**Background**

Teaching and research laboratories run several chromatography columns at once and have to split each outflow into timed fractions. Doing this by hand ties up one person per column. We are a small instrument workshop, used to sheet metal and turned parts, and sell to laboratories from a catalogue. We want a four-channel automatic fraction collector that works from the box and can be repaired with common tools. Expected volume is 300 a year.

**Goals**

- Collect four streams at once, 20 timed fractions from each, in round-bottom glass tubes 15 × 100 mm.
- Carry 1 kg of liquid, also when it is all on one side.
- Change fractions within 0.6 s, and stop the user's pump meanwhile.
- Let one person take out all tubes together, and empty and rinse whatever catches spills, without tools.
- Catch at least 0.8 L of spilled liquid.

**Constraints**

- Bench space while collecting: 320 mm wide, 420 mm deep, 400 mm high, without hoses and cords.
- Mass without liquid: 9 kg at most.
- The carrying handle for the tubes holds 110 N, four times their full weight.
- Whatever holds the outlets takes an accidental 30 N push up or down at its end without staying bent.
- Columns arrive on silicone hose of 3.2 mm outside diameter.
- Supply: 220 V, 50 Hz, about 15 W, through a standard C13 cord. The pump plug is a three-pole GX12, 24 V and 1 A at most.
- Indoor laboratory bench, up to 40 °C, with drips of buffer and solvent. Liquid running over the case must not reach live parts. Electrical safety to IEC 61010-1.
- Catalogue price about EUR 1,100, so parts and labour should stay under EUR 450.
- Tooling for the whole product may cost EUR 5,000. One fitter builds each unit alone.

# The design

**Eighty tubes inside 320 mm**

Four streams and 20 fractions make 80 tubes. Each holds about 12 mL, so the liquid weighs 80 × 0.012 = 0.96 kg, which matches the 1 kg payload.

The first choice is what moves. A straight rack with 20 rows at 19 mm pitch is 19 × 19 + 16 = 377 mm long. That is too long across the bench, and front to back it leaves 43 mm of the 420 for a control panel. It also drags four hoses along with a carriage. A round rack solves both problems. I put 20 radial rows of four on rings of 61, 80, 99 and 118 mm radius. The holes are 15.8 mm, so the web is 3.2 mm between rings and 3.3 mm between neighbours on the inner ring. The plates come out at 255 mm diameter. The hoses stand still, and one driven axis serves all four channels.

The outlets sit in one arm over one row, set by hand. A motorised arm would buy nothing, because every row is the same, and the EUR 450 has no room for it.

**Eighteen degrees in half a second**

I design for 0.5 s per row. Speeding up for half the way and slowing down for the rest needs 4 × 0.314 / 0.5² = 5 rad/s². The filled tubes alone have an inertia of 80 × 0.022 kg × 0.00846 m² = 0.015 kg m². With plates, pillars and tray I estimate 0.024, so the step takes 0.12 N m.

A 42 mm stepper with 0.26 N m holding torque has the torque to do that directly. But when a stepper slips it jumps four full steps. Direct, that is 7.2°, or 15 mm at the outer ring, and the liquid misses the tube. Through a 20:100 toothed belt the same slip is 1.44°, or 3 mm. The hose end has (13 − 3.2)/2 = 4.9 mm of room in the tube, so it still hits. The belt also makes one row exactly 50 full steps. I rate the axis at 0.4 N m, which asks 0.08 N m of the motor.

A notched disc under the large pulley gives one switch a notch for every row and a second switch one deeper notch for home. That costs less than an encoder. Holding current keeps the station; there is no brake.

The motor stands shaft down on a 2 mm plate, slotted to tension the belt from above. This plate sits on a 4 mm laser-cut drive plate on four 60 mm standoffs. The 303 stainless spindle is 10 mm and runs in two sealed 6000 bearings 35 mm apart, in a turned aluminium housing. With 10 N at the outer ring the moment is 10 × 118 = 1,180 N mm, or 34 N at each bearing, which is very little for this size. The upper bearing locates the spindle. The lower one slides under a 40 N wave washer, so no spacer has to be cut to length.

**A rack that lifts off but cannot tip**

The rack rests on a 61 mm face of the hub. Empty, with its tubes, it weighs about 19 N. With 10 N at the outer ring, the tipping moment about the edge is 10 × (118 − 30.5) = 875 N mm, against 19 × 30.5 = 580. It would tip. A wider seat would take room from the tray, so the hub carries a spigot with two lands, just under 12 and 10 mm, in a bored brass boss. The play is 0.06 to 0.11 mm over some 38 mm, which lets the rack lean 0.1 to 0.2°. Two diameters let both lands come free after about 11 mm of lift, where one long bore would bind all the way. One 4 mm pin turns the rack, and 45° ramps lead it into its slot.

The plates are 4 mm acetal, routed, because they see solvent and the pattern needs no tool. Stainless pillars and a brass stem join them. On top stands a rigid aluminium grip, 22 mm thick, with 100 mm for the hand between the tube rims and a 30 mm head that keeps it from slipping out. A 23 mm ring of 2.5 mm stainless wire would be lighter, but a point pull of 110 N puts 110 × 11.5/π = 400 N mm on 1.53 mm³, or 260 MPa, above the yield of soft 304. A one-sided rack would also hang aslant from it. The grip screws onto the stem's M6 stud with thread lock, and a 5 mm hole in its foot takes a bar to tighten it.

Under the rack, a polypropylene tray drops over the hub and lifts off by hand. An injection mould 278 mm across would not fit the EUR 5,000, so it is vacuum formed. Below its rim notch it holds about 446 cm² × 2 cm = 0.9 L. Its centre stands 2.4 mm above the rim, so an overfull tray spills outward and not down the hub.

**Four hoses and one arm**

The hoses rise behind the case, pass through cross holes in a 10 mm post, arch over and go down through the arm. The arm's holes are 3.0 mm and pinch the 3.2 mm hose, so the hose ends are the outlets, 7 mm above the tube rims.

The arm is 6 mm thick. Its weakest section is the hole nearest the post, 62.5 mm from the tip: 30 × 62.5 = 1,875 N mm on 6.2 mm³ is 300 MPa. Ordinary 303 bar can yield at about 240, so the arm is 420 stainless. Hardened and tempered to QT700 it yields at 500 or more, but the model doesn't call for that yet. The post sees at most 30 × 108.5 = 3,260 N mm with the arm drawn out 14 mm. On 98 mm³ that is 33 MPa, easy for brass. Knurled M4 screws lock post, clamp and arm.

**Keeping the wet above the mains**

The case is two folded parts of 1.2 mm steel, about 0.34 m² together. That is 3.2 kg; in 2 mm it would be 5.3 kg, and the extra 2.1 kg would take the whole over 9 kg. The front panel slopes at 45° and carries a 128 × 64 display, and seven keys under a polyester film. The display pane is bonded all round on a steel seat.

The cover has only two openings in its top, for spindle and post. Each gets an acetal collar whose rim stands 6 mm above the sheet. The hub's skirt hangs over one, and an O-ring closes the other. The rear flange ends in a gutter that leads run-off past the mains inlet and pump socket to the corners. All vents face down.

Inside are an enclosed 12 V supply, a fused inlet with two-pole switch, and earth studs in chassis and cover. A relay contact stops the pump during each step. No wire reaches the rack or post.

**Building it alone**

The fitter builds the drive as a unit and stands it in the chassis. The cover's leads hang in long loops, so it can stand beside the case while they are plugged in, then go over the spindle. Post socket, hub, tray, rack and arm follow from above. For service, the same order runs backwards. Motor, belt, pulleys, bearings and switches are catalogue parts.

**What holds and what is open**

- Four streams, 20 fractions, 15 × 100 tubes, 3.2 mm hose: met. Their timing is not shown; the controller's program isn't in the model and has to be written and tested.
- 1 kg, also one-sided: met while the rack is on the hub, where the spigot takes the moment: 1,180 N mm on the 167 mm³ of its 12 mm root is 7 MPa, against about 240 for 6061-T6. Carried aslant, its open tubes can spill solvent on whoever carries it. The rigid grip lets a whole hand hold it level: 1,180 N mm over a palm of 80 mm is 15 N at each edge. This is to be tested with water.
- Row change in 0.6 s: to be tested. 0.12 N m is needed and 0.4 rated.
- Pump stop through the GX12 socket: to be tested; the relay on the main board is rated for the 24 V and 1 A.
- 220 V through a C13 cord: met by the C14 inlet.
- Rack and tray off without tools: met, after the arm is swung aside.
- Spill of 0.8 L: met, 0.9 L.
- Size: met, 278 × 373 × 379 mm, the height up to the top of the grip.
- Mass: to be weighed. The parts add up to about 7.6 kg, under 9.
- Handle, 110 N: met by the sum. With its grip the full rack weighs about 28.5 N, so I reckon with 115 N. Tightened to 1.5 N m, the M6 stud pulls with 1,500 / (0.2 × 6) = 1,250 N. Its 4.6 mm relief bears (1,250 + 115) / 16.6 = 82 MPa, about half the yield of half-hard brass. On the stem's 16 mm shoulder, round a 6.6 mm hole, the joint stays fully shut up to (1,250 − 115) × (8² + 3.3²) / (4 × 8) = 2,660 N mm, against 1,180 from a one-sided rack. At four times that, 4,720, one edge gapes, but the joint tips only at (1,250 − 115) × 8 = 9,080. Before release the grip has to be tested for 115 N and for the one-sided 1,180 N mm.
- Arm, 30 N: met at both ends of its locked travel, 300 MPa against 500, but only once the hardening is on the drawing; the clamp may slip first.
- 15 W, 40 °C, run-off and IEC 61010-1: to be tested, also with buffer and solvent on the film, the acetal and the arm, since salt can pit 420.
- One fitter, and repair with common tools: to be tested on the first build.
- EUR 450 and EUR 5,000: not costed; parts, labour and tooling have to be priced for 300 a year before release. One motor, the hand-set arm and the absence of injection moulds serve them.

Some weak spots stay open, and the buyer has yet to be asked about them. Put on at the wrong angle, the rack stands 6.3 mm high, less than 1 mm under the outlets, until it is turned home; notches in rack and tray show the right way. Raising the arm more than 21 mm means drawing out the two lower hoses first. The film makes the keys firm, about 3 to 4 N by estimate. The pause key stops the motor, but there is no emergency button; the risk assessment for IEC 61010-1 must settle whether to add one. Without power the rack can be turned by hand.

design.py (build123d, millimetres) builds the pieces and their assembly, and ends with product, the parts list, where each made piece names the folder of its shop programs. Its other words: bodies: what moves as one, the first standing still; joins: how the copies of a body hold; joints: a tree, each at 0 in the pose drawn; after: joints that move first; holds_by: the pair that keeps a setting, or hand, or load; stops: copies that meet at the end of a range; couples: gears, screws, belts and cables; cables: drawn only; order: each copy with the way it comes from, and how far; show: about six seconds of the product at work; comes_out: pulls right out; in_place: wound, tied or threaded where it sits; carries: the load of its use; yearly: how many are made in a year; spec: the ratings, loads, sizes and flows of such a product; turn: leaves its place by turning; drives: what moves each axis; tools: tool points with their payload; tolerances: datums, sizes and fits that matter, by piece. Part 1 of 3:

FILE: design.py
"""Four-channel carousel fraction collector: a belt-driven rack of 80 tubes under a hand-set outlet arm."""

import math

from build123d import *


# Threads
PITCH = {3: 0.5, 4: 0.7, 6: 1, 8: 1, 12: 1, 25: 1.5}
CLEAR = {3: 3.4, 4: 4.5, 6: 6.6}
CLINCH_HOLE = {3: 4.2, 4: 5.4}
LEAD_IN = 0.5
PILOT_PLAY = 0.15  # a side, in cut and routed holes
EDGE_BREAK = 0.3
NOSE_CHAMFER = 1
FLUTE = (2, 0.3)  # cutter and depth; the straight knurls are milled as flutes

# Cover
SHEET = 1.2
BEND_R = 2
SEAM = 0.2  # at the corner seams, which are welded shut with their reliefs and ground flush
CASE_W = 266
CASE_TOP = 135
CASE_REAR = 133
BROW_Y = -147
PANEL_SLOPE = 45
NOSE_Y = -220
NOSE_R = 20
NOSE_BOTTOM = 40
SIDE_BOTTOM = 17
SIDE_KNEE = (-113, 24)
SIDE_FOOT_R = 3
SIDE_SCREW_Z = 24
SIDE_SCREW_Y = (-98, 117)
RELIEF = 1  # past the end of a bend
REAR_LAP = 29  # the rear flange laps over the rear wall
GUTTER = (11, 12, 45)  # floor, rim and the rim's slope; leads what runs off the top past the sockets, to the corners
GUTTER_R = 4  # at the corners of its rim
REAR_SCREWS = (180, 122)  # apart and height
NOSE_RETURN = 27  # rests on the shelf
NOSE_SCREWS = [(-80, -200.5), (80, -200.5)]
COVER_STUD_AT = (30, 70)  # earth stud under the tray

# Panel: x across, y up the slope from the brow
OVERLAY = (244, 79)
OVERLAY_Y = -54.5
OVERLAY_R = 2.5
OVERLAY_T = 0.254  # 10 mil film
EMBOSS = 0.6
EMBOSS_DRAFT = 35
DISPLAY_AT = (-60.5, -56.5)
VIEW = (73, 39)
WINDOW = (84, 50, SHEET)  # clear pane behind the overlay, flush with the panel
WINDOW_PLAY = 0.5  # a side
WINDOW_LAP = 4  # bonded all round on its seat
WINDOW_SEAT = (108, 60)  # spot-welded behind the panel
ANVIL_R = 5.5  # room to press the display's standoffs
START_KEY = (18.5, -42, 17.5)  # x, y, length
PAUSE_KEY = (18.5, -73, 30)
KEY_H = 12.5
PAD_AT = (81, -57.5)
ENTER_D = 17
ARROW_R = (16, 23.5)
ARROW_GAP = 5
KEY_RIM = 4.5  # of free film round the keys, over their openings in the panel, so that it gives at 1 to 2.5 N
KEY_SWITCH = (6, 3.5, 4.5)  # side, height of body and of plunger
KEY_STANDOFF_L = 4
DISPLAY_STANDOFF_L = 12
DISPLAY_HOLES = (88, 65)  # 12864 display module
DISPLAY_PINS = (20, -15, 32.5)  # count, x and y of the row
KEY_BOARD = (104, 58)
KEY_BOARD_AT = (60, -57.5)
KEY_BOARD_HOLES = [(x, y) for x in (-17, 48) for y in (-25, 25)]
KEY_HEADER_AT = (-20, 0)
BOARD_T = 1.6

# Chassis
FOOT_H = 10
FOOT_SEAT = 2.8
FEET = [(-110, -98), (110, -98), (-80, 116), (80, 116)]
CHASSIS_PLAY = 0.2  # each side at the flanges, where the cover's sides spring
WALL_PLAY = 0.6  # each side at the rear wall and the shelf, where they do not
CHASSIS_FRONT = -115
SIDE_FLANGE_TOP = 38
REAR_TOP = 131
SHELF_FRONT = -215.5
INLET_AT = (-70, 66)  # x and z on the rear wall, under the gutter and on the side away from the hoses
INLET_CUT = (27.5, 47.5)  # IEC 60320 C14 inlet with fuse and switch
INLET_SCREWS = 40
PUMP_SOCKET_AT = (-112, 62)
PUMP_SOCKET_HOLE = 12.2  # GX12
VENT = (3, 30)
VENT_PITCH = 8
VENT_COUNT = 10
SHELF_VENTS_AT = [(-58, -140), (58, -140)]  # all vents face down
FLOOR_VENTS_AT = [(-58, 12)]
SUPPLY_AT = (-62, 78)
SUPPLY_HOLES = 55
SUPPLY_THREAD = 3  # the most that a screw may enter
EARTH_STUD_AT = (20, 74)
EARTH_STUD = (4, 20)
STUD_FLANGE = (5.5, 0.8)  # of the welded earth studs
CLIP_LIFT = 5  # from a clip's base to the leads in it
FLOOR_CLIPS = {"supply 1": (-12, 20), "supply 2": (-12, -25), "mains": (-6, 108), "pump 1": (-116, 30), "pump 2": (-116, -40), "earth": (119, 30), "panel": (106, -62)}
MAINS_CLIP_AT = (-27, 80)  # x and z on the rear wall
DISPLAY_CLIP_AT = (0, -120)  # under the cover's top
SIDE_CLIPS = {"earth": (30, 55), "panel": (-75, 80)}  # y and z on the cover's right side
STANDOFF_L = 10
MAIN_BOARD = (110, 58)
MAIN_BOARD_AT = (20, -80)
MAIN_BOARD_HOLES = [(-50, -24), (50, -24), (-50, 24), (50, 24)]
HEADERS = {"Supply": (2, -37, 23, 0), "Motor": (4, 47, 7, 90), "Sensor": (6, -49, 0, 90), "Display": (10, -31, -23, 0), "Key": (9, -2, -23, 0), "Pump": (3, -33.5, -13, 0)}  # ways, x, y, turn
PUMP_RELAY = (12.5, 7.5, 10)
PUMP_RELAY_AT = (10, 0)  # on the main board, clear of the leads

# Drive
PLATE_X = (-80, 96)
PLATE_W = 92
PLATE_T = 4
PLATE_POSTS = [(x, y) for x in (-72, 88) for y in (-38, 38)]
PLATE_POST_L = 60
BEARING = (10, 26, 8)  # 6000-2RS
BEARING_SEAT_D = 25.99  # 26 M7, above
SLIDING_SEAT_D = 26.02  # 26 G7, below
WAVE_WASHER = (21.4, 25.6, 0.3, 1.4)  # bore, outside, sheet and working height; 3.2 high when free
SHIM = (19, 26, 0.5)  # DIN 988
BEARING_SPAN = 35
HOUSING_D = 34
HOUSING_FLANGE = (56, 8)
HOUSING_PILOT_L = 3
HOUSING_SHOULDER_D = 22
HOUSING_SCREW_R = 22.5
SPINDLE_D = 10
JOURNAL_D = 10.01  # pressed into the upper bearing; the lower one slides on
JOURNAL_L = 9
WAIST_D = 9.9  # between the journals
SPINDLE_COLLAR_D = 13
PULLEY_SEAT_D = 8  # ends in a thread M8 x 1 - 6g, whose nut draws disc and pulley against the shoulder
PULLEY_THREAD_L = 8  # with its run-out
SPINDLE_WASHER = (8.4, 16, 1.6)  # ISO 7089, one on the shoulder and one under the nut
SPINDLE_NUT = (13, 4)  # ISO 4035
SPINDLE_BOTTOM = 43
SPINDLE_TOP = 160
SLIP = 0.03  # off the spindle where hub and pulley slide on
FLAT_DEPTH = 1
FLAT_L = 7  # for the hub; the lower flat runs from the end through disc and pulley
CIRCLIP_GROOVE = (9.6, 1.1)  # DIN 471 for a 10 mm shaft
CIRCLIP_T = 1
BELT_PITCH = 2  # GT2
BELT_W = 6
BELT_TEETH = 130
PULLEY_TEETH = (20, 100)
PULLEY_HUB_L = 7
LARGE_HUB_D = 26
PULLEY_L = 16
PULLEY_TOP = 68
MOTOR_SIZE = (42.3, 34)  # NEMA 17
MOTOR_HOLES = 31
MOTOR_PILOT = 22
MOTOR_PLATE = (44, 66, 2)  # slides on the drive plate to tension the belt
MOTOR_OPENING = (43, 39)
MOTOR_SLOTS = (22, 55)
MOTOR_TRAVEL = 4
DISC_R = 44
NOTCH_W = 2
NOTCH_DEPTH = (3.5, 8)  # for each row, and for home
DISC_PLAY = 0.05  # a side, in the D-shaped hole that keys it to the spindle
SWITCHES = {"home": (162, 36.5), "step": (198, 40)}  # angle, radius of the fork's tips
SWITCH_T = 7
SWITCH_SLOT = (9, 5)  # depth and gap; the beam crosses 2.2 from the tips
SWITCH_HOLES = [(17.5, -9.5), (17.5, 9.5)]
BRACKET_X = (12.5, 30.5)
BRACKET_DROP = 15
BRACKET_FOOT = 19
BRACKET_NUTS = [(17.5, -12), (25.5, -12)]
BRACKET_TRAVEL = 8  # in the drive plate's slots, to set where a row stops
COLLAR = (33, 4.4)
COLLAR_BORE = 18.1  # steadies the post socket
COLLAR_SPIGOT = (25, 9)  # M25 x 1.5, as on a cable gland
COLLAR_RELIEF = (22.8, 2.5)
COLLAR_HOLE = 25.3
COLLAR_WASHER = (2, 1.6)  # free and squeezed
COLLAR_NUT = (30, 3.5)
O_RING = (18, 1.5)
O_RING_GROOVE = (20.4, 2, 1.9)  # diameter, width, height of its middle

# Hub and tray
HUB_Z = 137.5
HUB_D = 44
HUB_RECESS = (38, 5.5)  # its skirt hangs over the splash collar
HUB_BORE_DEPTH = 25  # blind
HUB_SCREW_Z = 13.5
HUB_SCREW_SINK = (5, 8)
HUB_FLANGE = (76, 4.5)
HUB_PILOT_D = 62
HUB_FLAT = 29  # from the axis; turns the tray
SPIGOT = [(12, 13), (10, 40)]  # bore and height of its two lands, which keep the rack upright and come free together
SPIGOT_PLAY = 0.06  # off each land
SPIGOT_NOSE = (5, 4)  # diameter at the tip and length
PIN = (4, 14)
PIN_HOLE = 3.98
PIN_R = 16.5
PIN_DEPTH = 7
MARK_ANGLE = 9  # from the pin; the rack drops home when its notches stand over the tray's
MARK_W = 8
MARK_DEPTH = (1, 2)  # in the tray's rim and in the rack's plates
TRAY_D = 278
TRAY_BOTTOM = 144
TRAY_H = 24
TRAY_BAND = 12
TRAY_BAND_DRAFT = 0.7
TRAY_WALL_R = (130, 133)  # at the floor and under the step
TRAY_T = 2.8
TRAY_SEAT_T = 2.4  # faced; it stands above the rim, so a full tray spills outward
TRAY_PLAY = 0.3  # a side, on the hub
TRAY_HOLE_R = 5  # in the corners at the flat
TRAY_BOSS_R = (42, 50)  # at its top and at the floor

# Rack
ROWS = 20
ROW_ANGLE = 44
RING_R = (61, 80, 99, 118)
TUBE = (15, 100, 1)
GUIDE_D = 15.8
SEAT_D = 12
SEAT_CHAMFER = 0.7
RACK_D = 255
RACK_T = 4
RACK_Z = 171.5
PILLAR_R = 121.5
PILLAR_ANGLE = -99
PILLARS = 4
PILLAR_SINK = 7.4  # for ISO 10642 M3, which lies under the face
SUNK_HEAD_D = 6.72
LOWER_PILLAR = (8, 20)
UPPER_PILLAR = (7, 46)
RACK_FOOT = (8, 23.5)
STUD_L = 11
PILLAR_THREAD = (7.5, 9)  # tapped and drilled depth
BOSS_NOSE = (40, 3.3)  # pilots in the bottom plate and stays clear of the hub
BOSS_FLANGE = (58, 4.5)
BOSS_D = 16  # its sleeve passes through the middle plate
BOSS_L = 57
BOSS_BORES = (29, 45)  # where each ends, above the hub's seat
BOSS_MOUTH = 1.5
BOSS_SCREW_R = 25.5
BOSS_SCREW_ANGLES = (60, 180, 290)  # uneven, so row 1 lies over the pin
BOSS_SINK = 7.2  # the heads lie under the face that seats on the hub
PIN_SLOT = (4.06, 6.8)  # width and depth
PIN_SLOT_R = (14, 20)
PIN_RAMP = 3  # at 45 degrees on each side; leads the pin in from 12 degrees off
STEM_D = BOSS_D
STEM_STUDS = (11, 21)  # below and above
STEM_COLLAR = (19, 7)
STEM_FLANGE = (34, 4)  # under the top plate
STEM_SCREW_R = 13.5
STEM_SCREW_ANGLE = 84
GRIP = (22, 122)  # leaves 100 for the hand between the tube rims and the head
GRIP_HEAD = (30, 7)  # keeps the hand from slipping off
GRIP_THREAD = (7.5, 9)  # tapped and drilled depth
GRIP_HOLE = (5, 13)  # diameter and height; takes a bar for tightening

# Post, clamp and arm
POST_R = 150
POST_D = 10
POST_SHOULDER_Z = 347
POST_BALL_Z = 355.5
POST_NECK = (6.2, 4)  # least diameter, radius of the cove
HOSE_D = 3.2
HOSE_GRIP_D = 3  # the arm pinches each hose, so its tip stays where it is set
HOSE_GUIDE_D = 3.4
HOSE_GUIDE_SINK = 4.6
HOSE_GUIDE_Z = (343.5, 336.3, 329.1, 321.9)
TIP_Z = 279
SLIDE_PLAY = 0.1  # on bright bar, which is not turned
SOCKET_D = 18
SOCKET_TOP = 158
SOCKET_DEPTH = 40
SOCKET_SCREW_Z = 151.5
SOCKET_TURN = 25
SOCKET_HOLES = 9
SOCKET_THREAD = (10, 12)  # tapped and drilled depth
ARM_Z = 291
ARM_D = 6
ARM_ENDS = (5.5, 94.5)  # from the post's axis
CLAMP_D = 16
CLAMP_ENDS = (-12, 29.5)
CLAMP_SCREW_AT = 21.5
POST_SINK = 12.5  # at both mouths of the clamp's cross bore
SIGHT_D = 4
SIGHT_SINK = 6
THUMB_SHANK = 8
THUMB_CONE = (6, 9.5, 2.5)  # small and large diameter, height
THUMB_EDGE = 0.8
THUMB_HEAD = (12.5, 8)
THUMB_FLUTES = 26

# Sizes that follow
OUTER_R = BEND_R + SHEET
FLOOR = FOOT_H + SHEET
CHASSIS_W = CASE_W - 2 * (SHEET + CHASSIS_PLAY)
WALL_W = CASE_W - 2 * (SHEET + WALL_PLAY)
FLANGE_W = CASE_W - 2 * (SHEET + SEAM)
TOP_END = CASE_REAR - OUTER_R
REAR_WALL = CASE_REAR - SHEET - CHASSIS_PLAY
SHELF_Z = NOSE_BOTTOM - SHEET
COLLAR_Z = CASE_TOP + COLLAR_WASHER[1]
NOSE_TOP = CASE_TOP - (BROW_Y - NOSE_Y) * math.tan(math.radians(PANEL_SLOPE))
BROW_END = BROW_Y + OUTER_R * math.tan(math.radians(PANEL_SLOPE / 2))
PLATE_Z = FLOOR + PLATE_POST_L
HOUSING_Z = PLATE_Z + PLATE_T - HOUSING_PILOT_L
HOUSING_L = BEARING_SPAN + BEARING[2]
SLIDING_SEAT_L = BEARING[2] + WAVE_WASHER[3] + SHIM[2]
BELT_Z = PULLEY_TOP - (PULLEY_L + PULLEY_HUB_L) / 2
DISC_Z = PULLEY_TOP - PULLEY_L - SHEET
BEAM_Z = DISC_Z + SHEET / 2
TRAY_SEAT_Z = TRAY_BOTTOM + TRAY_H
FLAT_ANGLE = SWITCHES["home"][0] - 180  # the spindle's flats lie opposite the home notch, so the disc fits either way up
MIDDLE_Z = RACK_Z + RACK_T + LOWER_PILLAR[1]
TOP_Z = MIDDLE_Z + RACK_T + UPPER_PILLAR[1]
STEM_L = TOP_Z - STEM_FLANGE[1] - RACK_Z - BOSS_L
GRIP_Z = TOP_Z + RACK_T + STEM_COLLAR[1]
TUBE_Z = RACK_Z + RACK_T - SEAT_CHAMFER + math.sqrt(TUBE[0] ** 2 - SEAT_D**2) / 2
POST_Z = SOCKET_TOP - SOCKET_DEPTH
PITCH_R = [teeth * BELT_PITCH / math.tau for teeth in PULLEY_TEETH]
RATIO = PULLEY_TEETH[1] / PULLEY_TEETH[0]
ON_BASE = (Align.CENTER, Align.CENTER, Align.MIN)
UNDER = (Align.CENTER, Align.CENTER, Align.MAX)


def polar(radius, angle):
    return radius * math.cos(math.radians(angle)), radius * math.sin(math.radians(angle))


def corners(width, height, at=(0, 0)):
    return [(at[0] + x * width / 2, at[1] + y * height / 2) for x in (-1, 1) for y in (-1, 1)]


def shifted(points, by):
    return [(x + by[0], y + by[1]) for x, y in points]


def centre_distance():
    """The distance between the pulleys at which the belt is taut."""
    step, distance = PITCH_R[1] - PITCH_R[0], PITCH_R[1] * 2
    for _ in range(8):
        lean = math.asin(step / distance)
        distance = (BELT_TEETH * BELT_PITCH - math.pi * sum(PITCH_R) - 2 * lean * step) / (2 * math.cos(lean))
    return distance


MOTOR_X = centre_distance()
TENSION_SCREWS = corners(*MOTOR_SLOTS, (MOTOR_X, 0))
POST_AT = polar(POST_R, ROW_ANGLE)
SOCKET_SCREWS = shifted([polar(SOCKET_HOLES / 2, SOCKET_TURN + side) for side in (90, -90)], POST_AT)
SUPPLY_SCREWS = shifted([(-SUPPLY_HOLES / 2, 0), (SUPPLY_HOLES / 2, 0)], SUPPLY_AT)
HOUSING_SCREWS = [polar(HOUSING_SCREW_R, angle) for angle in (60, 180, 300)]
STEM_SCREWS = [polar(STEM_SCREW_R, STEM_SCREW_ANGLE + angle) for angle in (0, 120, 240)]
REAR_SCREWS_AT = [(side * REAR_SCREWS[0] / 2, REAR_SCREWS[1]) for side in (1, -1)]
BOSS_SCREWS = [polar(BOSS_SCREW_R, angle) for angle in BOSS_SCREW_ANGLES]
PILLARS_AT = [polar(PILLAR_R, PILLAR_ANGLE + k * 360 / PILLARS) for k in range(PILLARS)]
RACK_MARK_AT = polar((RACK_D + MARK_W) / 2 - MARK_DEPTH[1], MARK_ANGLE)
TUBES_AT = [polar(radius, row * 360 / ROWS) for row in range(ROWS) for radius in RING_R]
KEYS_AT = [START_KEY[:2], PAUSE_KEY[:2], PAD_AT, *shifted([polar(sum(ARROW_R) / 2, angle) for angle in (90, 270, 180, 0)], PAD_AT)]
DISPLAY_STANDOFFS = corners(*DISPLAY_HOLES, DISPLAY_AT)
KEY_STANDOFFS = shifted(KEY_BOARD_HOLES, KEY_BOARD_AT)
PANEL = Pos(0, BROW_Y, CASE_TOP) * Rot(PANEL_SLOPE, 0, 0)
SWITCH_PLACES = [Rot(0, 0, angle) * Pos(radius, -SWITCH_T / 2, BEAM_Z) for angle, radius in SWITCHES.values()]
BRACKET_SCREWS = [place * Pos(x, y, PLATE_Z - BEAM_Z) for place in SWITCH_PLACES for x, y in BRACKET_NUTS]


def vent_rows(places):
    with BuildSketch(mode=Mode.PRIVATE) as row:
        with Locations(*places), GridLocations(VENT_PITCH, 0, VENT_COUNT, 1):
            SlotOverall(VENT[1], VENT[0], rotation=90)
    return row.sketch


def folded(points, radii):
    """The section of a strip that is folded along the given corners of its left face."""
    with BuildSketch(mode=Mode.PRIVATE) as strip:
        ways = [(Vector(b) - Vector(a)).normalized() for a, b in zip(points, points[1:])]
        rights = [Vector(way.Y, -way.X) for way in ways]
        inner = [Vector(point) + (a + b) * SHEET / (1 + a.dot(b)) for point, a, b in zip(points, [rights[0], *rights], [*rights, rights[-1]])]
        Polygon(*[tuple(point)[:2] for point in inner], *points[::-1], align=None)
        for point, mate, radius, a, b in zip(points[1:], inner[1:], radii, ways, ways[1:]):
            convex = a.cross(b).Z < 0
            for corner, outside in ((point, convex), (mate, not convex)):
                fillet(strip.vertices().sort_by_distance(tuple(Vector(corner)))[0], radius + SHEET * outside)
    return strip.sketch


# Case


def side_outline():
    """A side wall of the cover below its bend, in y and z; its front edge follows the inside of the panel."""
    inset, top = SHEET + SEAM, CASE_TOP - OUTER_R
    slope, half = math.radians(PANEL_SLOPE), math.radians(90 - PANEL_SLOPE) / 2
    nose = (NOSE_Y + inset, NOSE_TOP - inset * math.tan(half))
    brow = (nose[0] + (top - LEAD_IN - nose[1]) / math.tan(slope), top - LEAD_IN)
    with BuildSketch(mode=Mode.PRIVATE) as side:
        Polygon((CASE_REAR, SIDE_BOTTOM), (CASE_REAR, brow[1]), (TOP_END, brow[1]), (TOP_END, top), (BROW_END, top), (BROW_END, brow[1]), brow, nose, (nose[0], NOSE_BOTTOM), SIDE_KNEE, (SIDE_KNEE[0], SIDE_BOTTOM), align=None)
        fillet(side.vertices().sort_by_distance((SIDE_KNEE[0], SIDE_BOTTOM, 0))[0], SIDE_FOOT_R)
        fillet(side.vertices().sort_by_distance((*nose, 0))[0], NOSE_R - inset)
        with Locations(*[(y, SIDE_SCREW_Z) for y in SIDE_SCREW_Y]):
            Circle(CLEAR[4] / 2 + SEAM, mode=Mode.SUBTRACT)
    return side.sketch


def panel_holes():
    with BuildSketch(mode=Mode.PRIVATE) as holes:
        with Locations(DISPLAY_AT):
            RectangleRounded(*[side + 2 * WINDOW_PLAY for side in WINDOW[:2]], 2)
        with Locations(PAD_AT):
            Circle(ARROW_R[1] + KEY_RIM)
        for x, y, length in (START_KEY, PAUSE_KEY):
            with Locations((x, y)):
                SlotOverall(length + 2 * KEY_RIM, KEY_H + 2 * KEY_RIM)
        with Locations(*DISPLAY_STANDOFFS, *KEY_STANDOFFS):
            Circle(CLINCH_HOLE[3] / 2)
    return holes.sketch


def top_holes():
    with BuildSketch(mode=Mode.PRIVATE) as holes:
        with Locations((0, 0), POST_AT):
            Circle(COLLAR_HOLE / 2)
    return holes.sketch


def make_cover():
    half, side_top = CASE_W / 2, CASE_TOP - OUTER_R
    front = folded([(NOSE_Y + NOSE_RETURN, NOSE_BOTTOM), (NOSE_Y, NOSE_BOTTOM), (NOSE_Y, NOSE_TOP), (BROW_Y, CASE_TOP), (BROW_END + 1, CASE_TOP)], [BEND_R, NOSE_R - SHEET, BEND_R])
    top = folded([(-half, side_top - LEAD_IN), (-half, CASE_TOP), (half, CASE_TOP), (half, side_top - LEAD_IN)], [BEND_R, BEND_R])
    gutter = shifted([(0, 0), *shifted([(0, 0), polar(*GUTTER[1:])], (GUTTER[0], 0))], (CASE_REAR, CASE_TOP - REAR_LAP))
    rear = folded([(TOP_END - 1, CASE_TOP), (CASE_REAR, CASE_TOP), *gutter], [BEND_R] * 3)
    reach = BROW_END - BROW_Y
    with BuildPart() as cover:
        with BuildSketch(Plane.YZ):
            add(front)
        extrude(amount=half, both=True)
        with BuildSketch(Plane.YZ):  # rear flange with its gutter
            add(rear)
        extrude(amount=FLANGE_W / 2, both=True)
        fillet(cover.edges().filter_by(lambda edge: abs(edge.length - SHEET) < 0.01).group_by(Axis.Y)[-1], GUTTER_R)
        for x, z, y in ((FLANGE_W / 2, NOSE_BOTTOM + RELIEF, NOSE_Y), (half - OUTER_R, CASE_TOP - RELIEF, CASE_REAR)):  # the return and the rear flange lie between the sides
            with BuildSketch(Plane.XZ):
                with Locations((x, z)):
                    Rectangle(OUTER_R, 2 * OUTER_R, align=(Align.MIN, Align.CENTER))
                mirror(about=Plane.YZ)
            extrude(amount=-y, mode=Mode.SUBTRACT)
        with BuildSketch(Plane(Pos(0, BROW_Y, CASE_TOP) * Rot(PANEL_SLOPE / 2, 0, 0))):  # corner reliefs
            Polygon((half - OUTER_R, reach), (half, -reach), (half, 4 * reach), (half - OUTER_R, 4 * reach), align=None)
            mirror(about=Plane.YZ)
        extrude(amount=OUTER_R, both=True, mode=Mode.SUBTRACT)
        with BuildSketch(Plane.XZ.offset(-TOP_END)):
            add(top)
        extrude(amount=TOP_END - BROW_END, dir=(0, -1, 0))
        with BuildSketch(Plane.YZ.offset(half - SHEET), Plane.YZ.offset(-half)):
            add(side_outline())
        extrude(amount=SHEET, dir=(1, 0, 0))
        with BuildSketch(Plane.XY.offset(CASE_TOP), mode=Mode.ADD):
            add(top_holes())
        extrude(amount=SHEET + 1, both=True, mode=Mode.SUBTRACT)
        with BuildSketch(Plane(PANEL)):
            add(panel_holes())
        extrude(amount=SHEET + 1, both=True, mode=Mode.SUBTRACT)
        with BuildSketch(Plane.XZ.offset(-CASE_REAR)), Locations(*REAR_SCREWS_AT):
            Circle(CLEAR[4] / 2 + SEAM)
        extrude(amount=SHEET + 1, both=True, mode=Mode.SUBTRACT)
        with BuildSketch(Plane.XY.offset(NOSE_BOTTOM)), Locations(*NOSE_SCREWS):
            Circle(CLINCH_HOLE[4] / 2)
        extrude(amount=SHEET + 1, both=True, mode=Mode.SUBTRACT)
    return cover.part


def floor_holes():
    with BuildSketch(mode=Mode.PRIVATE) as holes:
        for places, diameter in ((FEET, CLINCH_HOLE[4]), (PLATE_POSTS + SOCKET_SCREWS, CLEAR[4]), (SUPPLY_SCREWS, CLEAR[3]), (shifted(MAIN_BOARD_HOLES, MAIN_BOARD_AT), CLINCH_HOLE[3])):
            with Locations(*places):
                Circle(diameter / 2)
        add(vent_rows(FLOOR_VENTS_AT))
    return holes.sketch


def rear_holes():
    with BuildSketch(mode=Mode.PRIVATE) as holes:
        with Locations(INLET_AT):
            RectangleRounded(*INLET_CUT, 1.5)
            with GridLocations(INLET_SCREWS, 0, 2, 1):
                Circle(CLINCH_HOLE[3] / 2)
        with Locations(PUMP_SOCKET_AT):
            Circle(PUMP_SOCKET_HOLE / 2)
        with Locations(*REAR_SCREWS_AT):
            Circle(CLINCH_HOLE[4] / 2)
    return holes.sketch


def shelf_holes():
    with BuildSketch(mode=Mode.PRIVATE) as holes:
        with Locations(*NOSE_SCREWS):
            Circle(CLEAR[4] / 2 + 2 * SEAM)
        add(vent_rows(SHELF_VENTS_AT))
    return holes.sketch


def make_chassis():
    half, inner = CHASSIS_W / 2, CHASSIS_W / 2 - OUTER_R
    first, last = CHASSIS_FRONT + OUTER_R, REAR_WALL - OUTER_R
    length = folded([(REAR_WALL, REAR_TOP), (REAR_WALL, FOOT_H), (CHASSIS_FRONT, FOOT_H), (CHASSIS_FRONT, SHELF_Z), (SHELF_FRONT, SHELF_Z)], [BEND_R] * 3)
    across = folded([(half, SIDE_FLANGE_TOP), (half, FOOT_H), (-half, FOOT_H), (-half, SIDE_FLANGE_TOP)], [BEND_R] * 2)
    with BuildPart() as chassis:
        with BuildSketch(Plane.YZ):  # floor, rear wall, front wall and the shelf under the panel
            add(length)
        extrude(amount=WALL_W / 2, both=True)
        with BuildSketch(Plane.XZ):  # corner reliefs
            Polygon((inner, 0), (half, 0), (half, FOOT_H + OUTER_R + 1), (inner, FOOT_H + OUTER_R), align=None)
            mirror(about=Plane.YZ)
        extrude(amount=CASE_REAR, both=True, mode=Mode.SUBTRACT)
        with BuildSketch(Plane.XZ.offset(-last)):
            add(across)
        extrude(amount=last - first, dir=(0, -1, 0))
        with BuildSketch(Plane.YZ):
            with Locations(*[(y, SIDE_SCREW_Z) for y in SIDE_SCREW_Y]):
                Circle(CLINCH_HOLE[4] / 2)
        extrude(amount=half, both=True, mode=Mode.SUBTRACT)
        with BuildSketch(Plane.XY.offset(FOOT_H)):
            add(floor_holes())
        extrude(amount=SHEET + 1, both=True, mode=Mode.SUBTRACT)
        with BuildSketch(Plane.XZ.offset(-REAR_WALL)):
            add(rear_holes())
        extrude(amount=SHEET + 1, both=True, mode=Mode.SUBTRACT)
        with BuildSketch(Plane.XY.offset(SHELF_Z)):
            add(shelf_holes())
        extrude(amount=SHEET + 1, both=True, mode=Mode.SUBTRACT)
    return chassis.part


def key_outlines(inset=0):
    with BuildSketch(mode=Mode.PRIVATE) as keys:
        with Locations(PAD_AT):
            Circle(ARROW_R[1] - inset)
            Circle(ARROW_R[0] + inset, mode=Mode.SUBTRACT)
            for angle in (45, -45):
                Rectangle(3 * ARROW_R[1], ARROW_GAP + 2 * inset, rotation=angle, mode=Mode.SUBTRACT)
            Circle(ENTER_D / 2 - inset)
        for x, y, length in (START_KEY, PAUSE_KEY):
            with Locations((x, y)):
                SlotOverall(length - 2 * inset, KEY_H - 2 * inset)
    return keys.sketch


def key_pillows(inset):
    """The seven raised keys, standing on z = 0."""
    with BuildPart(mode=Mode.PRIVATE) as pillows:
        extrude(key_outlines(inset), amount=EMBOSS, dir=(0, 0, 1), taper=EMBOSS_DRAFT)
    return pillows.part


def overlay_outline():
    with BuildSketch(mode=Mode.PRIVATE) as outline:
        with Locations((0, OVERLAY_Y)):
            RectangleRounded(*OVERLAY, OVERLAY_R)
        with Locations(DISPLAY_AT):
            RectangleRounded(*VIEW, 1.6, mode=Mode.SUBTRACT)
    return outline.sketch


KEY_INSET = OVERLAY_T * math.tan(math.radians(45 - EMBOSS_DRAFT / 2))


def make_overlay():
    with BuildPart() as overlay:
        extrude(overlay_outline(), amount=OVERLAY_T)
        with Locations((0, 0, OVERLAY_T)):
            add(key_pillows(0))
        add(key_pillows(KEY_INSET), mode=Mode.SUBTRACT)
    return overlay.part


def make_window():
    with BuildPart() as window:
        with BuildSketch():
            RectangleRounded(*WINDOW[:2], 2)
        extrude(amount=WINDOW[2])
    return window.part


def make_window_seat():
    with BuildPart() as seat:
        with BuildSketch():
            RectangleRounded(*WINDOW_SEAT, 2)
            RectangleRounded(*[side - 2 * WINDOW_LAP for side in WINDOW[:2]], 2, mode=Mode.SUBTRACT)
            with GridLocations(*DISPLAY_HOLES, 2, 2):
                Circle(ANVIL_R, mode=Mode.SUBTRACT)
        extrude(amount=SHEET)
    return seat.part


def make_splash_collar():
    """The underside of its flange is on z = 0."""
    (spigot, length), (root, relief), (groove, width, middle) = COLLAR_SPIGOT, COLLAR_RELIEF, O_RING_GROOVE
    with BuildPart() as collar:
        with BuildSketch(Plane.XZ):
            outside = [(root, -length), (spigot, (spigot - root) / 2 - length), (spigot, -relief), (root, -relief), (root, 0), (COLLAR[0], 0), COLLAR]
            Polygon(*[(diameter / 2, z) for diameter, z in outside + [(COLLAR_BORE, COLLAR[1]), (COLLAR_BORE, -length)]], align=None)
        revolve(axis=Axis.Z)
        chamfer(collar.edges().filter_by(GeomType.CIRCLE).group_by(Axis.Z)[-1], LEAD_IN)
        with Locations((0, 0, middle)):  # for the O-ring round the post socket
            Cylinder(groove / 2, width, mode=Mode.SUBTRACT)
    return collar.part


def bare_board(size, holes):
    with BuildPart() as board:
        with BuildSketch():
            RectangleRounded(*size, 2)
            with Locations(*holes):
                Circle(1.6, mode=Mode.SUBTRACT)
        extrude(amount=BOARD_T)
    return board.part


def make_main_board():
    return bare_board(MAIN_BOARD, MAIN_BOARD_HOLES)


def make_key_board():
    return bare_board(KEY_BOARD, KEY_BOARD_HOLES)


# Drive


def end_edges(part):
    """The round edges of both end faces."""
    levels = part.edges().filter_by(GeomType.CIRCLE).group_by(Axis.Z)
    return levels[0] + levels[-1]


def make_drive_plate():
    with BuildPart() as plate:
        with BuildSketch():
            with Locations((sum(PLATE_X) / 2, 0)):
                RectangleRounded(PLATE_X[1] - PLATE_X[0], PLATE_W, 6)
            Circle(HOUSING_D / 2 + PILOT_PLAY, mode=Mode.SUBTRACT)
            with Locations(*PLATE_POSTS, *HOUSING_SCREWS):
                Circle(CLEAR[4] / 2, mode=Mode.SUBTRACT)
            with Locations((MOTOR_X, 0)):
                RectangleRounded(*MOTOR_OPENING, 3, mode=Mode.SUBTRACT)
            with Locations(*[Pos(0, 0, -PLATE_Z) * place for place in BRACKET_SCREWS]):
                SlotCenterToCenter(BRACKET_TRAVEL, CLEAR[3], rotation=90, mode=Mode.SUBTRACT)
        extrude(amount=PLATE_T)
        with Locations(*TENSION_SCREWS):
            Hole(4 / 2)
    return plate.part


def make_motor_plate():
    with BuildPart() as plate:
        with BuildSketch():
            RectangleRounded(*MOTOR_PLATE[:2], 4)
            Circle(MOTOR_PILOT / 2 + PILOT_PLAY, mode=Mode.SUBTRACT)
            with GridLocations(MOTOR_HOLES, MOTOR_HOLES, 2, 2):
                Circle(CLEAR[3] / 2, mode=Mode.SUBTRACT)
            with GridLocations(*MOTOR_SLOTS, 2, 2):
                SlotCenterToCenter(MOTOR_TRAVEL, CLEAR[4], mode=Mode.SUBTRACT)
        extrude(amount=MOTOR_PLATE[2])
    return plate.part


def make_bearing_housing():
    with BuildPart() as housing:
        Cylinder(HOUSING_D / 2, HOUSING_L, align=ON_BASE)
        with Locations((0, 0, HOUSING_PILOT_L)):
            Cylinder(HOUSING_FLANGE[0] / 2, HOUSING_FLANGE[1], align=ON_BASE)
        Hole(HOUSING_SHOULDER_D / 2)
        Cylinder(SLIDING_SEAT_D / 2, SLIDING_SEAT_L, align=ON_BASE, mode=Mode.SUBTRACT)  # seats for 6000 bearings
        with Locations((0, 0, BEARING_SPAN)):
            Cylinder(BEARING_SEAT_D / 2, BEARING[2], align=ON_BASE, mode=Mode.SUBTRACT)
        chamfer(end_edges(housing), LEAD_IN)
        with Locations(*HOUSING_SCREWS):
            Hole(4 / 2)
    return housing.part


SPINDLE_GROOVE = HOUSING_Z - CIRCLIP_T - SPINDLE_BOTTOM  # the wave washer holds the circlip against this wall
SPINDLE_SHOULDERS = (HOUSING_Z + HOUSING_L - SPINDLE_BOTTOM, HUB_Z + HUB_RECESS[1] - SPINDLE_BOTTOM)
SPINDLE_WAIST = (SPINDLE_GROOVE + CIRCLIP_GROOVE[1] + JOURNAL_L, SPINDLE_SHOULDERS[0] - JOURNAL_L)
PULLEY_SHOULDER = PULLEY_TOP + SPINDLE_WASHER[2] - SPINDLE_BOTTOM
SPINDLE_L = SPINDLE_TOP - SPINDLE_BOTTOM
SPINDLE_STEPS = (0, PULLEY_THREAD_L, PULLEY_SHOULDER, SPINDLE_GROOVE, SPINDLE_GROOVE + CIRCLIP_GROOVE[1], *SPINDLE_WAIST, *SPINDLE_SHOULDERS, SPINDLE_L)
SPINDLE_DIAMETERS = (PULLEY_SEAT_D, PULLEY_SEAT_D - SLIP, SPINDLE_D - SLIP, CIRCLIP_GROOVE[0], SPINDLE_D, WAIST_D, JOURNAL_D, SPINDLE_COLLAR_D, SPINDLE_D - SLIP)
HUB_SCREW_AT = HUB_Z + HUB_SCREW_Z - SPINDLE_BOTTOM
SPINDLE_FLATS = [(PULLEY_SEAT_D, 0, PULLEY_TOP - 1 - SPINDLE_BOTTOM), (SPINDLE_D, HUB_SCREW_AT - FLAT_L / 2, HUB_SCREW_AT + FLAT_L / 2)]  # seat, start, end


def make_spindle():
    with BuildPart() as spindle:
        for diameter, start, end in zip(SPINDLE_DIAMETERS, SPINDLE_STEPS, SPINDLE_STEPS[1:]):
            with Locations((0, 0, start)):
                Cylinder(diameter / 2, end - start, align=ON_BASE)
        chamfer(end_edges(spindle), NOSE_CHAMFER)
        chamfer(spindle.edges().filter_by(GeomType.CIRCLE).filter_by_position(Axis.Z, PULLEY_SHOULDER - 0.1, PULLEY_SHOULDER + 0.1).sort_by(SortBy.RADIUS)[-1], EDGE_BREAK)
        for seat, start, end in SPINDLE_FLATS:
            with Locations((seat - FLAT_DEPTH, 0, start)):
                Box(seat, seat, end - start, align=ON_BASE, mode=Mode.SUBTRACT)
    return spindle.part


def make_flag_disc():
    with BuildPart() as disc:
        with BuildSketch():
            Circle(DISC_R)
            for count, depth in zip((ROWS, 1), NOTCH_DEPTH):
                with PolarLocations(DISC_R, count, SWITCHES["home"][0]):
                    SlotOverall(2 * depth, NOTCH_W, mode=Mode.SUBTRACT)
            Circle(PULLEY_SEAT_D / 2 + DISC_PLAY, mode=Mode.SUBTRACT)
            with PolarLocations(PULLEY_SEAT_D / 2 - FLAT_DEPTH + DISC_PLAY, 1, FLAT_ANGLE):
                Rectangle(PULLEY_SEAT_D, PULLEY_SEAT_D, align=(Align.MIN, Align.CENTER))
        extrude(amount=SHEET)
    return disc.part


def make_switch_bracket():
    top = PLATE_Z - BEAM_Z
    section = folded([(-BRACKET_FOOT, top), (0, top), (0, -BRACKET_DROP)], [BEND_R])
    with BuildPart() as bracket:
        with BuildSketch(Plane.YZ.offset(BRACKET_X[0])):
            add(section)
        extrude(amount=BRACKET_X[1] - BRACKET_X[0], dir=(1, 0, 0))
        with BuildSketch(Plane.XZ):
            with Locations(*SWITCH_HOLES):
                Circle(CLINCH_HOLE[3] / 2)
        extrude(amount=SHEET, mode=Mode.SUBTRACT)
        with BuildSketch(Plane.XY.offset(top)):
            with Locations(*BRACKET_NUTS):
                Circle(CLINCH_HOLE[3] / 2)
        extrude(amount=-SHEET, mode=Mode.SUBTRACT)
    return bracket.part


HUB_LEVELS = (TRAY_SEAT_Z - HUB_FLANGE[1] - HUB_Z, TRAY_SEAT_Z - HUB_Z, RACK_Z - HUB_Z)  # under the flange, the tray's seat, the rack's seat
HUB_SCREW_ANGLES = (FLAT_ANGLE, FLAT_ANGLE + 90)


def spigot_profile():
    """Diameters and heights of the hub's spigot, from its tip down to the rack's seat."""
    (lower, step), (upper, top) = [(bore - SPIGOT_PLAY, HUB_LEVELS[2] + height) for bore, height in SPIGOT]
    return [(SPIGOT_NOSE[0], top + SPIGOT_NOSE[1]), (upper, top), (upper, step + (lower - upper) / 2), (lower, step), (lower, HUB_LEVELS[2])]


def turned(profile):
    """Half the section of a body whose outline is given as diameters and heights."""
    with BuildSketch(mode=Mode.PRIVATE) as section:
        Polygon((0, profile[-1][1]), *[(diameter / 2, z) for diameter, z in profile[::-1]], (0, profile[0][1]), align=None)
    return section.sketch


def make_hub():
    flange, tray_seat, rack_seat = HUB_LEVELS
    with BuildPart() as hub:
        Cylinder(HUB_D / 2, flange, align=ON_BASE)
        with Locations((0, 0, flange)):
            Cylinder(HUB_FLANGE[0] / 2, HUB_FLANGE[1], align=ON_BASE)
            Cylinder(HUB_PILOT_D / 2, rack_seat - flange, align=ON_BASE)
        Cylinder(HUB_RECESS[0] / 2, HUB_RECESS[1], align=ON_BASE, mode=Mode.SUBTRACT)
        chamfer(end_edges(hub), LEAD_IN)
        Cylinder(SPINDLE_D / 2, HUB_BORE_DEPTH, align=ON_BASE, mode=Mode.SUBTRACT)
        chamfer(hub.edges().filter_by(GeomType.CIRCLE).group_by(SortBy.RADIUS)[0].sort_by(Axis.Z)[0], EDGE_BREAK)
        with BuildSketch(Plane.XZ):
            add(turned(spigot_profile()))
        revolve(axis=Axis.Z)
        with Locations(Rot(0, 0, ROW_ANGLE + 180) * Pos(HUB_FLAT, 0, tray_seat)):
            Box(HUB_PILOT_D, HUB_PILOT_D, rack_seat - tray_seat, align=(Align.MIN, Align.CENTER, Align.MIN), mode=Mode.SUBTRACT)
        with Locations((*polar(PIN_R, ROW_ANGLE), rack_seat)):
            Cylinder(PIN_HOLE / 2, PIN_DEPTH + 1, align=UNDER, mode=Mode.SUBTRACT)
        with Locations(*[Rot(0, 0, angle) * Pos(HUB_D / 2, 0, HUB_SCREW_Z) * Rot(0, 90, 0) for angle in HUB_SCREW_ANGLES]):
            CounterBoreHole(4 / 2, HUB_SCREW_SINK[0] / 2, HUB_SCREW_SINK[1], HUB_D / 2)
    return hub.part


def tray_underside(margin=4):
    """Half the section of all that lies under and round the tray, which is also its forming tool."""
    boss, step, rim = TRAY_SEAT_Z - TRAY_BOTTOM, TRAY_H - TRAY_BAND, TRAY_D / 2
    lip = (rim + TRAY_BAND_DRAFT * margin / TRAY_BAND, TRAY_H + margin)
    bends = {(rim - TRAY_BAND_DRAFT, step): 1.5, (TRAY_WALL_R[1], step): 1.5, (TRAY_WALL_R[0], 0): 4, (TRAY_BOSS_R[1], 0): 5, (TRAY_BOSS_R[0], boss): 4}
    with BuildSketch(mode=Mode.PRIVATE) as section:
        Polygon((0, -margin), (rim + 2 * margin, -margin), (rim + 2 * margin, lip[1]), lip, *bends, (0, boss), align=None)
        for corner, radius in bends.items():
            fillet(section.vertices().sort_by_distance((*corner, 0))[0], radius)
    return section.sketch


def tray_hole():
    """Drops over the hub's pilot and its flat."""
    with BuildSketch(mode=Mode.PRIVATE) as hole:
        Circle(HUB_PILOT_D / 2 + TRAY_PLAY)
        with PolarLocations(HUB_FLAT + TRAY_PLAY, 1, ROW_ANGLE + 180):
            Rectangle(HUB_PILOT_D, HUB_PILOT_D, align=(Align.MIN, Align.CENTER), mode=Mode.SUBTRACT)
        fillet(hole.vertices().sort_by_distance((*polar(-HUB_FLAT, ROW_ANGLE), 0))[:2], TRAY_HOLE_R)
    return hole.sketch


def make_tray():
    underside, reach, top = tray_underside(), TRAY_D / 2 + 1, TRAY_H + TRAY_SEAT_T
    with BuildPart() as tray:
        with BuildSketch(Plane.XZ):
            add(underside)
            offset(amount=TRAY_T)
            add(underside, mode=Mode.SUBTRACT)
            Polygon((0, 0), (reach, 0), (reach, TRAY_H), (TRAY_D / 4, TRAY_H), (TRAY_D / 4, top), (0, top), align=None, mode=Mode.INTERSECT)
        revolve(axis=Axis.Z)
        extrude(tray_hole(), amount=top, dir=(0, 0, 1), mode=Mode.SUBTRACT)
        with Locations(Rot(0, 0, ROW_ANGLE + MARK_ANGLE) * Pos(TRAY_D / 2, 0, TRAY_H)):
            Box(4 * TRAY_T, MARK_W, 2 * MARK_DEPTH[0], mode=Mode.SUBTRACT)
    return tray.part


# Rack


def rack_plate(tube_hole, pillar_hole, centre_hole):
    with BuildSketch(mode=Mode.PRIVATE) as plate:
        Circle(RACK_D / 2)
        for places, diameter in ((TUBES_AT, tube_hole), (PILLARS_AT, pillar_hole), ([(0, 0)], centre_hole), ([RACK_MARK_AT], MARK_W)):
            with Locations(*places):
                Circle(diameter / 2, mode=Mode.SUBTRACT)
    return plate.sketch


def make_top_plate():
    with BuildPart() as plate:
        extrude(rack_plate(GUIDE_D, CLEAR[3], STEM_COLLAR[0] + 2 * PILOT_PLAY), amount=RACK_T)
        with Locations(*STEM_SCREWS):
            Hole(CLEAR[3] / 2)
        with Locations(*[(x, y, RACK_T) for x, y in PILLARS_AT]):
            CounterSinkHole(CLEAR[3] / 2, PILLAR_SINK / 2, counter_sink_angle=90)
    return plate.part


def make_middle_plate():
    with BuildPart() as plate:
        extrude(rack_plate(GUIDE_D, CLEAR[4], BOSS_D + 2 * PILOT_PLAY), amount=RACK_T)
    return plate.part


def make_bottom_plate():
    with BuildPart() as plate:
        extrude(rack_plate(SEAT_D, CLEAR[4], BOSS_NOSE[0] + 2 * PILOT_PLAY), amount=RACK_T)
        with Locations(*[(x, y, RACK_T) for x, y in TUBES_AT]):
            CounterSinkHole(SEAT_D / 2, SEAT_D / 2 + SEAT_CHAMFER, counter_sink_angle=90)
        with Locations(*[Pos(x, y) * Rot(180, 0, 0) for x, y in BOSS_SCREWS]):
            CounterSinkHole(CLEAR[3] / 2, BOSS_SINK / 2, counter_sink_angle=90)
    return plate.part

def stud_section(thread, length):
    """Half the section of a stud, from its shoulder at 0 to its tip, with the relief for the threading tool."""
    relief, root, tip = 3 * PITCH[thread], thread / 2 - 0.7 * PITCH[thread], 0.7 * PITCH[thread]
    return [(root, 0), (root, relief), (thread / 2, relief), (thread / 2, length - tip), (thread / 2 - tip, length), (0, length)]


def make_upper_pillar():
    diameter, length = UPPER_PILLAR
    with BuildPart() as pillar:
        with BuildSketch(Plane.XZ):
            Polygon(*[(r, -z) for r, z in stud_section(4, STUD_L)[::-1]], (diameter / 2, 0), (diameter / 2, length), (0, length), align=None)
        revolve(axis=Axis.Z)
        with Locations((0, 0, length)):
            Cylinder(3 / 2, PILLAR_THREAD[0], align=UNDER, mode=Mode.SUBTRACT)
            Cylinder(2.5 / 2, PILLAR_THREAD[1], align=UNDER, mode=Mode.SUBTRACT)
    return pillar.part


def make_lower_pillar():
    with BuildPart() as pillar:
        Cylinder(LOWER_PILLAR[0] / 2, LOWER_PILLAR[1], align=ON_BASE)
        chamfer(end_edges(pillar), EDGE_BREAK)
        Hole(4 / 2)
    return pillar.part


def make_rack_foot():
    diameter, length = RACK_FOOT
    with BuildPart() as foot:
        with BuildSketch(Plane.XZ):
            Polygon((0, -length), (diameter / 2 - NOSE_CHAMFER, -length), (diameter / 2, NOSE_CHAMFER - length), (diameter / 2, 0), *stud_section(4, STUD_L), align=None)
        revolve(axis=Axis.Z)
    return foot.part


BOSS_FACE = RACK_T - BOSS_NOSE[1]


def socket_profile():
    """Diameters and heights of the boss's socket, from its floor down to its mouth."""
    (lower, _), (upper, _), (step, floor) = *SPIGOT, BOSS_BORES
    return [(upper, floor), (upper, step + (lower - upper) / 2), (lower, step), (lower, BOSS_FACE + BOSS_MOUTH), (lower + 2 * BOSS_MOUTH, BOSS_FACE)]


def make_rack_boss():
    """The hub's seat is at z = 0."""
    with BuildPart() as boss:
        with Locations((0, 0, BOSS_FACE)):
            Cylinder(BOSS_NOSE[0] / 2, BOSS_NOSE[1], align=ON_BASE)
        with Locations((0, 0, RACK_T)):
            Cylinder(BOSS_FLANGE[0] / 2, BOSS_FLANGE[1], align=ON_BASE)
            Cylinder(BOSS_D / 2, BOSS_L - RACK_T, align=ON_BASE)
        chamfer(end_edges(boss), LEAD_IN)
        with BuildSketch(Plane.XZ):
            add(turned(socket_profile()))
        revolve(axis=Axis.Z, mode=Mode.SUBTRACT)
        Hole(6 / 2)
        with Locations(*BOSS_SCREWS):
            Hole(3 / 2)
        for width, depth, taper in ((*PIN_SLOT, 0), (PIN_SLOT[0] + 2 * PIN_RAMP, PIN_RAMP, 45)):  # slot for the drive pin, and its ramps
            with BuildSketch(Plane.XY.offset(BOSS_FACE)):
                SlotCenterPoint((sum(PIN_SLOT_R) / 2, 0), (PIN_SLOT_R[1], 0), width)
            extrude(amount=depth, taper=taper, mode=Mode.SUBTRACT)
    return boss.part


def make_rack_stem():
    with BuildPart() as stem:
        with BuildSketch(Plane.XZ):
            Polygon(*[(r, -z) for r, z in stud_section(6, STEM_STUDS[0])[::-1]], (STEM_D / 2, 0), (STEM_D / 2, STEM_L), *[(r, STEM_L + z) for r, z in stud_section(6, STEM_STUDS[1])], align=None)
        revolve(axis=Axis.Z)
    return stem.part


def make_stem_collar():
    """The top plate lies on z = 0."""
    with BuildPart() as collar:
        Cylinder(STEM_COLLAR[0] / 2, RACK_T + STEM_COLLAR[1], align=ON_BASE)
        Cylinder(STEM_FLANGE[0] / 2, STEM_FLANGE[1], align=UNDER)
        chamfer(end_edges(collar), LEAD_IN)
        Hole(CLEAR[6] / 2)
        with Locations(*STEM_SCREWS):
            Hole(3 / 2)
    return collar.part


def neck_points(ball_d, centre, neck, base):
    """Where the cove under a ball meets the ball, is narrowest, and stands on its base."""
    cove_x = neck[0] / 2 + neck[1]
    cove_z = centre - math.sqrt((ball_d / 2 + neck[1]) ** 2 - cove_x**2)
    share = ball_d / 2 / (ball_d / 2 + neck[1])
    blend = (cove_x * share, centre + (cove_z - centre) * share)
    foot = (cove_x - math.sqrt(neck[1] ** 2 - (cove_z - base) ** 2), base)
    return blend, (neck[0] / 2, cove_z), foot


def ball_top(ball_d, centre, neck, base):
    """Half the section of a ball on a coved neck that stands at height base."""
    blend, waist, foot = neck_points(ball_d, centre, neck, base)
    with BuildSketch(mode=Mode.PRIVATE) as section:
        with BuildLine():
            Polyline((0, centre + ball_d / 2), (0, base), foot)
            ThreePointArc(foot, waist, blend)
            ThreePointArc(blend, (ball_d / 2, centre), (0, centre + ball_d / 2))
        make_face()
    return section.sketch


def flutes_at(diameter, count):
    return [polar((diameter + FLUTE[0]) / 2 - FLUTE[1], k * 360 / count) for k in range(count)]


def make_carrying_grip():
    (diameter, length), (head, height) = GRIP, GRIP_HEAD
    under, edge = length - height, NOSE_CHAMFER
    with BuildPart() as grip:
        with BuildSketch(Plane.XZ):
            add(turned([(head - 2 * edge, length), (head, length - edge), (head, under + (head - diameter) / 2), (diameter, under), (diameter, edge), (diameter - 2 * edge, 0)]))
        revolve(axis=Axis.Z)
        Cylinder(6 / 2, GRIP_THREAD[0], align=ON_BASE, mode=Mode.SUBTRACT)
        Cylinder(5 / 2, GRIP_THREAD[1], align=ON_BASE, mode=Mode.SUBTRACT)
        with Locations(Pos(0, 0, GRIP_HOLE[1]) * Rot(0, 90, 0)):
            Hole(GRIP_HOLE[0] / 2)
    return grip.part


# Post, clamp and arm

SOCKET_L = SOCKET_TOP - FLOOR


def make_post_socket():
    with BuildPart() as socket:
        Cylinder(SOCKET_D / 2, SOCKET_L, align=ON_BASE)
        with Locations((0, 0, SOCKET_L)):
            Cylinder((POST_D + SLIDE_PLAY) / 2, SOCKET_DEPTH, align=UNDER, mode=Mode.SUBTRACT)
        chamfer(end_edges(socket), LEAD_IN)
        with Locations(Pos(0, 0, SOCKET_SCREW_Z - FLOOR) * Rot(0, 90, 0)):
            Cylinder(4 / 2, SOCKET_D, align=ON_BASE, mode=Mode.SUBTRACT)
        with GridLocations(0, SOCKET_HOLES, 1, 2):
            Cylinder(4 / 2, SOCKET_THREAD[0], align=ON_BASE, mode=Mode.SUBTRACT)
            Cylinder(3.3 / 2, SOCKET_THREAD[1], align=ON_BASE, mode=Mode.SUBTRACT)
    return socket.part


POST_TOP = (POST_D, POST_BALL_Z - POST_Z, POST_NECK, POST_SHOULDER_Z - POST_Z)


def make_post():
    top = ball_top(*POST_TOP)
    with BuildPart() as post:
        Cylinder(POST_D / 2, POST_SHOULDER_Z - POST_Z, align=ON_BASE)
        chamfer(post.edges().sort_by(Axis.Z)[0], LEAD_IN)
        with BuildSketch(Plane.XZ):
            add(top)
        revolve(axis=Axis.Z)
        with Locations(*[Pos(side * POST_D / 2, 0, z - POST_Z) * Rot(0, side * 90, 0) for z in HOSE_GUIDE_Z for side in (1, -1)]):
            CounterSinkHole(HOSE_GUIDE_D / 2, HOSE_GUIDE_SINK / 2, POST_D, counter_sink_angle=90)
    return post.part


def make_clamp():
    """Along z toward the rack; the post passes along x."""
    with BuildPart() as clamp:
        with Locations((0, 0, CLAMP_ENDS[0])):
            Cylinder(CLAMP_D / 2, CLAMP_ENDS[1] - CLAMP_ENDS[0], align=ON_BASE)
        Cylinder((ARM_D + SLIDE_PLAY) / 2, CLAMP_ENDS[1], align=ON_BASE, mode=Mode.SUBTRACT)
        chamfer(end_edges(clamp), LEAD_IN)
        Hole(4 / 2)
        with Locations(*[Pos(side * CLAMP_D / 2, 0, 0) * Rot(0, side * 90, 0) for side in (1, -1)]):
            CounterSinkHole((POST_D + SLIDE_PLAY) / 2, POST_SINK / 2, CLAMP_D, counter_sink_angle=90)
        with Locations(Pos(CLAMP_D / 2, 0, CLAMP_SCREW_AT) * Rot(0, 90, 0)):
            Cylinder(4 / 2, CLAMP_D / 2, align=UNDER, mode=Mode.SUBTRACT)
        with Locations(Pos(0, -CLAMP_D / 2, CLAMP_SCREW_AT) * Rot(90, 0, 0)):  # shows that the arm reaches under its screw
            CounterSinkHole(SIGHT_D / 2, SIGHT_SINK / 2, CLAMP_D / 2, counter_sink_angle=90)
    return clamp.part


def make_arm():
    with BuildPart() as arm:
        with Locations((0, 0, ARM_ENDS[0])):
            Cylinder(ARM_D / 2, ARM_ENDS[1] - ARM_ENDS[0] - ARM_D / 2, align=ON_BASE)
        chamfer(arm.edges().sort_by(Axis.Z)[0], LEAD_IN)
        with Locations((0, 0, ARM_ENDS[1] - ARM_D / 2)):
            Sphere(ARM_D / 2, arc_size1=0, align=ON_BASE)
        with Locations(*[Pos(0, 0, POST_R - radius) * Rot(0, 90, 0) for radius in RING_R]):
            Hole(HOSE_GRIP_D / 2)
    return arm.part


def make_thumb_screw():
    """The tip is at z = 0."""
    head_r, head_z, edge = THUMB_HEAD[0] / 2, THUMB_SHANK + THUMB_CONE[2], THUMB_EDGE
    top = head_z + THUMB_HEAD[1]
    with BuildPart() as screw:
        with BuildSketch(Plane.XZ):
            shank = [(r, THUMB_SHANK - z) for r, z in stud_section(4, THUMB_SHANK)[::-1]]
            Polygon(*shank, (THUMB_CONE[0] / 2, THUMB_SHANK), (THUMB_CONE[1] / 2, head_z), (head_r - edge, head_z), (head_r, head_z + edge), (head_r, top - edge), (head_r - edge, top), (0, top), align=None)
        revolve(axis=Axis.Z)
        with Locations(*flutes_at(THUMB_HEAD[0], THUMB_FLUTES)):
            Hole(FLUTE[0] / 2)
    return screw.part


# Bought parts


def make_test_tube():
    """The centre of its round bottom is at the origin."""
    radius, length, wall = TUBE[0] / 2, TUBE[1] - TUBE[0] / 2, TUBE[2]
    with BuildPart() as tube:
        with BuildSketch(Plane.XZ):
            with BuildLine():
                Polyline((radius, 0), (radius, length), (radius - wall, length), (radius - wall, 0))
                RadiusArc((radius - wall, 0), (0, wall - radius), radius - wall)
                Line((0, wall - radius), (0, -radius))
                RadiusArc((0, -radius), (radius, 0), -radius)
            make_face()
        revolve(axis=Axis.Z)
    return tube.part


def make_pan_screw(thread, length):
    head_d, head_h = {3: (5.6, 2.4), 4: (8, 3.1)}[thread]
    with BuildPart() as screw:
        Cylinder(head_d / 2, head_h, align=ON_BASE)
        fillet(screw.edges().sort_by(Axis.Z)[-1], head_h / 2)
        Cylinder(thread / 2, length, align=UNDER)
        with Locations((0, 0, head_h)):
            for turn in (0, 90):
                Box(thread, thread / 5, head_h * 0.6, rotation=(0, 0, turn), align=UNDER, mode=Mode.SUBTRACT)
    return screw.part


def make_button_screw():
    with BuildPart() as screw:
        with BuildSketch(Plane.XZ):
            with BuildLine():
                Polyline((1.6, 2.2), (0, 2.2), (0, -6), (2, -6), (2, 0), (3.8, 0), (3.8, 0.35))
                RadiusArc((3.8, 0.35), (1.6, 2.2), -4.2)
            make_face()
        revolve(axis=Axis.Z)
        with BuildSketch(Plane.XY.offset(2.2)):
            RegularPolygon(1.25, 6, major_radius=False)
        extrude(amount=-1.4, mode=Mode.SUBTRACT)
    return screw.part


def make_countersunk_screw():
    with BuildPart() as screw:
        with BuildSketch(Plane.XZ):
            Polygon((0, 0), (0, -8), (1.5, -8), (1.5, 1.5 - SUNK_HEAD_D / 2), (SUNK_HEAD_D / 2, 0), align=None)
        revolve(axis=Axis.Z)
        with BuildSketch():
            RegularPolygon(1, 6, major_radius=False)
        extrude(amount=-1.2, mode=Mode.SUBTRACT)
    return screw.part


def make_set_screw(thread, length):
    with BuildPart() as screw:
        Cylinder(thread / 2, length, align=UNDER)
        chamfer(screw.edges().sort_by(Axis.Z)[0], 0.12 * thread)
        with BuildSketch():
            RegularPolygon(thread / 4, 6, major_radius=False)
        extrude(amount=-2, mode=Mode.SUBTRACT)
    return screw.part


def make_ring(bore, outside, width):
    """A washer, a bearing ring or a clinch standoff."""
    with BuildPart() as ring:
        Cylinder(outside / 2, width, align=ON_BASE)
        Hole(bore / 2)
    return ring.part


def make_o_ring():
    with BuildPart() as ring:
        Torus(sum(O_RING) / 2, O_RING[1] / 2)
    return ring.part


def make_wave_washer():
    """Three waves, at the working height."""
    bore, outside, sheet, height = WAVE_WASHER
    wave = (height - sheet) / 2
    rims = [Edge.make_spline([(*polar(diameter / 2, angle), wave + polar(wave, 3 * angle)[0]) for angle in range(0, 360, 10)], periodic=True) for diameter in (bore, outside)]
    with BuildPart() as washer:
        extrude(Face.make_surface_from_curves(*rims), amount=sheet, dir=(0, 0, 1))
    return washer.part


def make_panel_nut(thread, flats, height):
    with BuildPart() as nut:
        with BuildSketch():
            RegularPolygon(flats / 2, 6, major_radius=False)
            Circle(thread / 2, mode=Mode.SUBTRACT)
        extrude(amount=height)
    return nut.part


def make_pin(diameter, length):
    with BuildPart() as pin:
        Cylinder(diameter / 2, length, align=ON_BASE)
        chamfer(pin.edges().sort_by(Axis.Z)[-1], 0.4)
    return pin.part


def make_weld_stud():
    with BuildPart() as stud:
        add(make_pin(*EARTH_STUD))
        Cylinder(STUD_FLANGE[0] / 2, STUD_FLANGE[1], align=ON_BASE)
    return stud.part


def make_hexagon(length, depth):
    """An M4 nut or standoff, tapped so deep from each end."""
    with BuildPart() as hexagon:
        with BuildSketch():
            RegularPolygon(3.5, 6, major_radius=False)
        extrude(amount=length)
        with Locations((0, 0, 0), (0, 0, length - depth)):
            Cylinder(2, depth, align=ON_BASE, mode=Mode.SUBTRACT)
    return hexagon.part
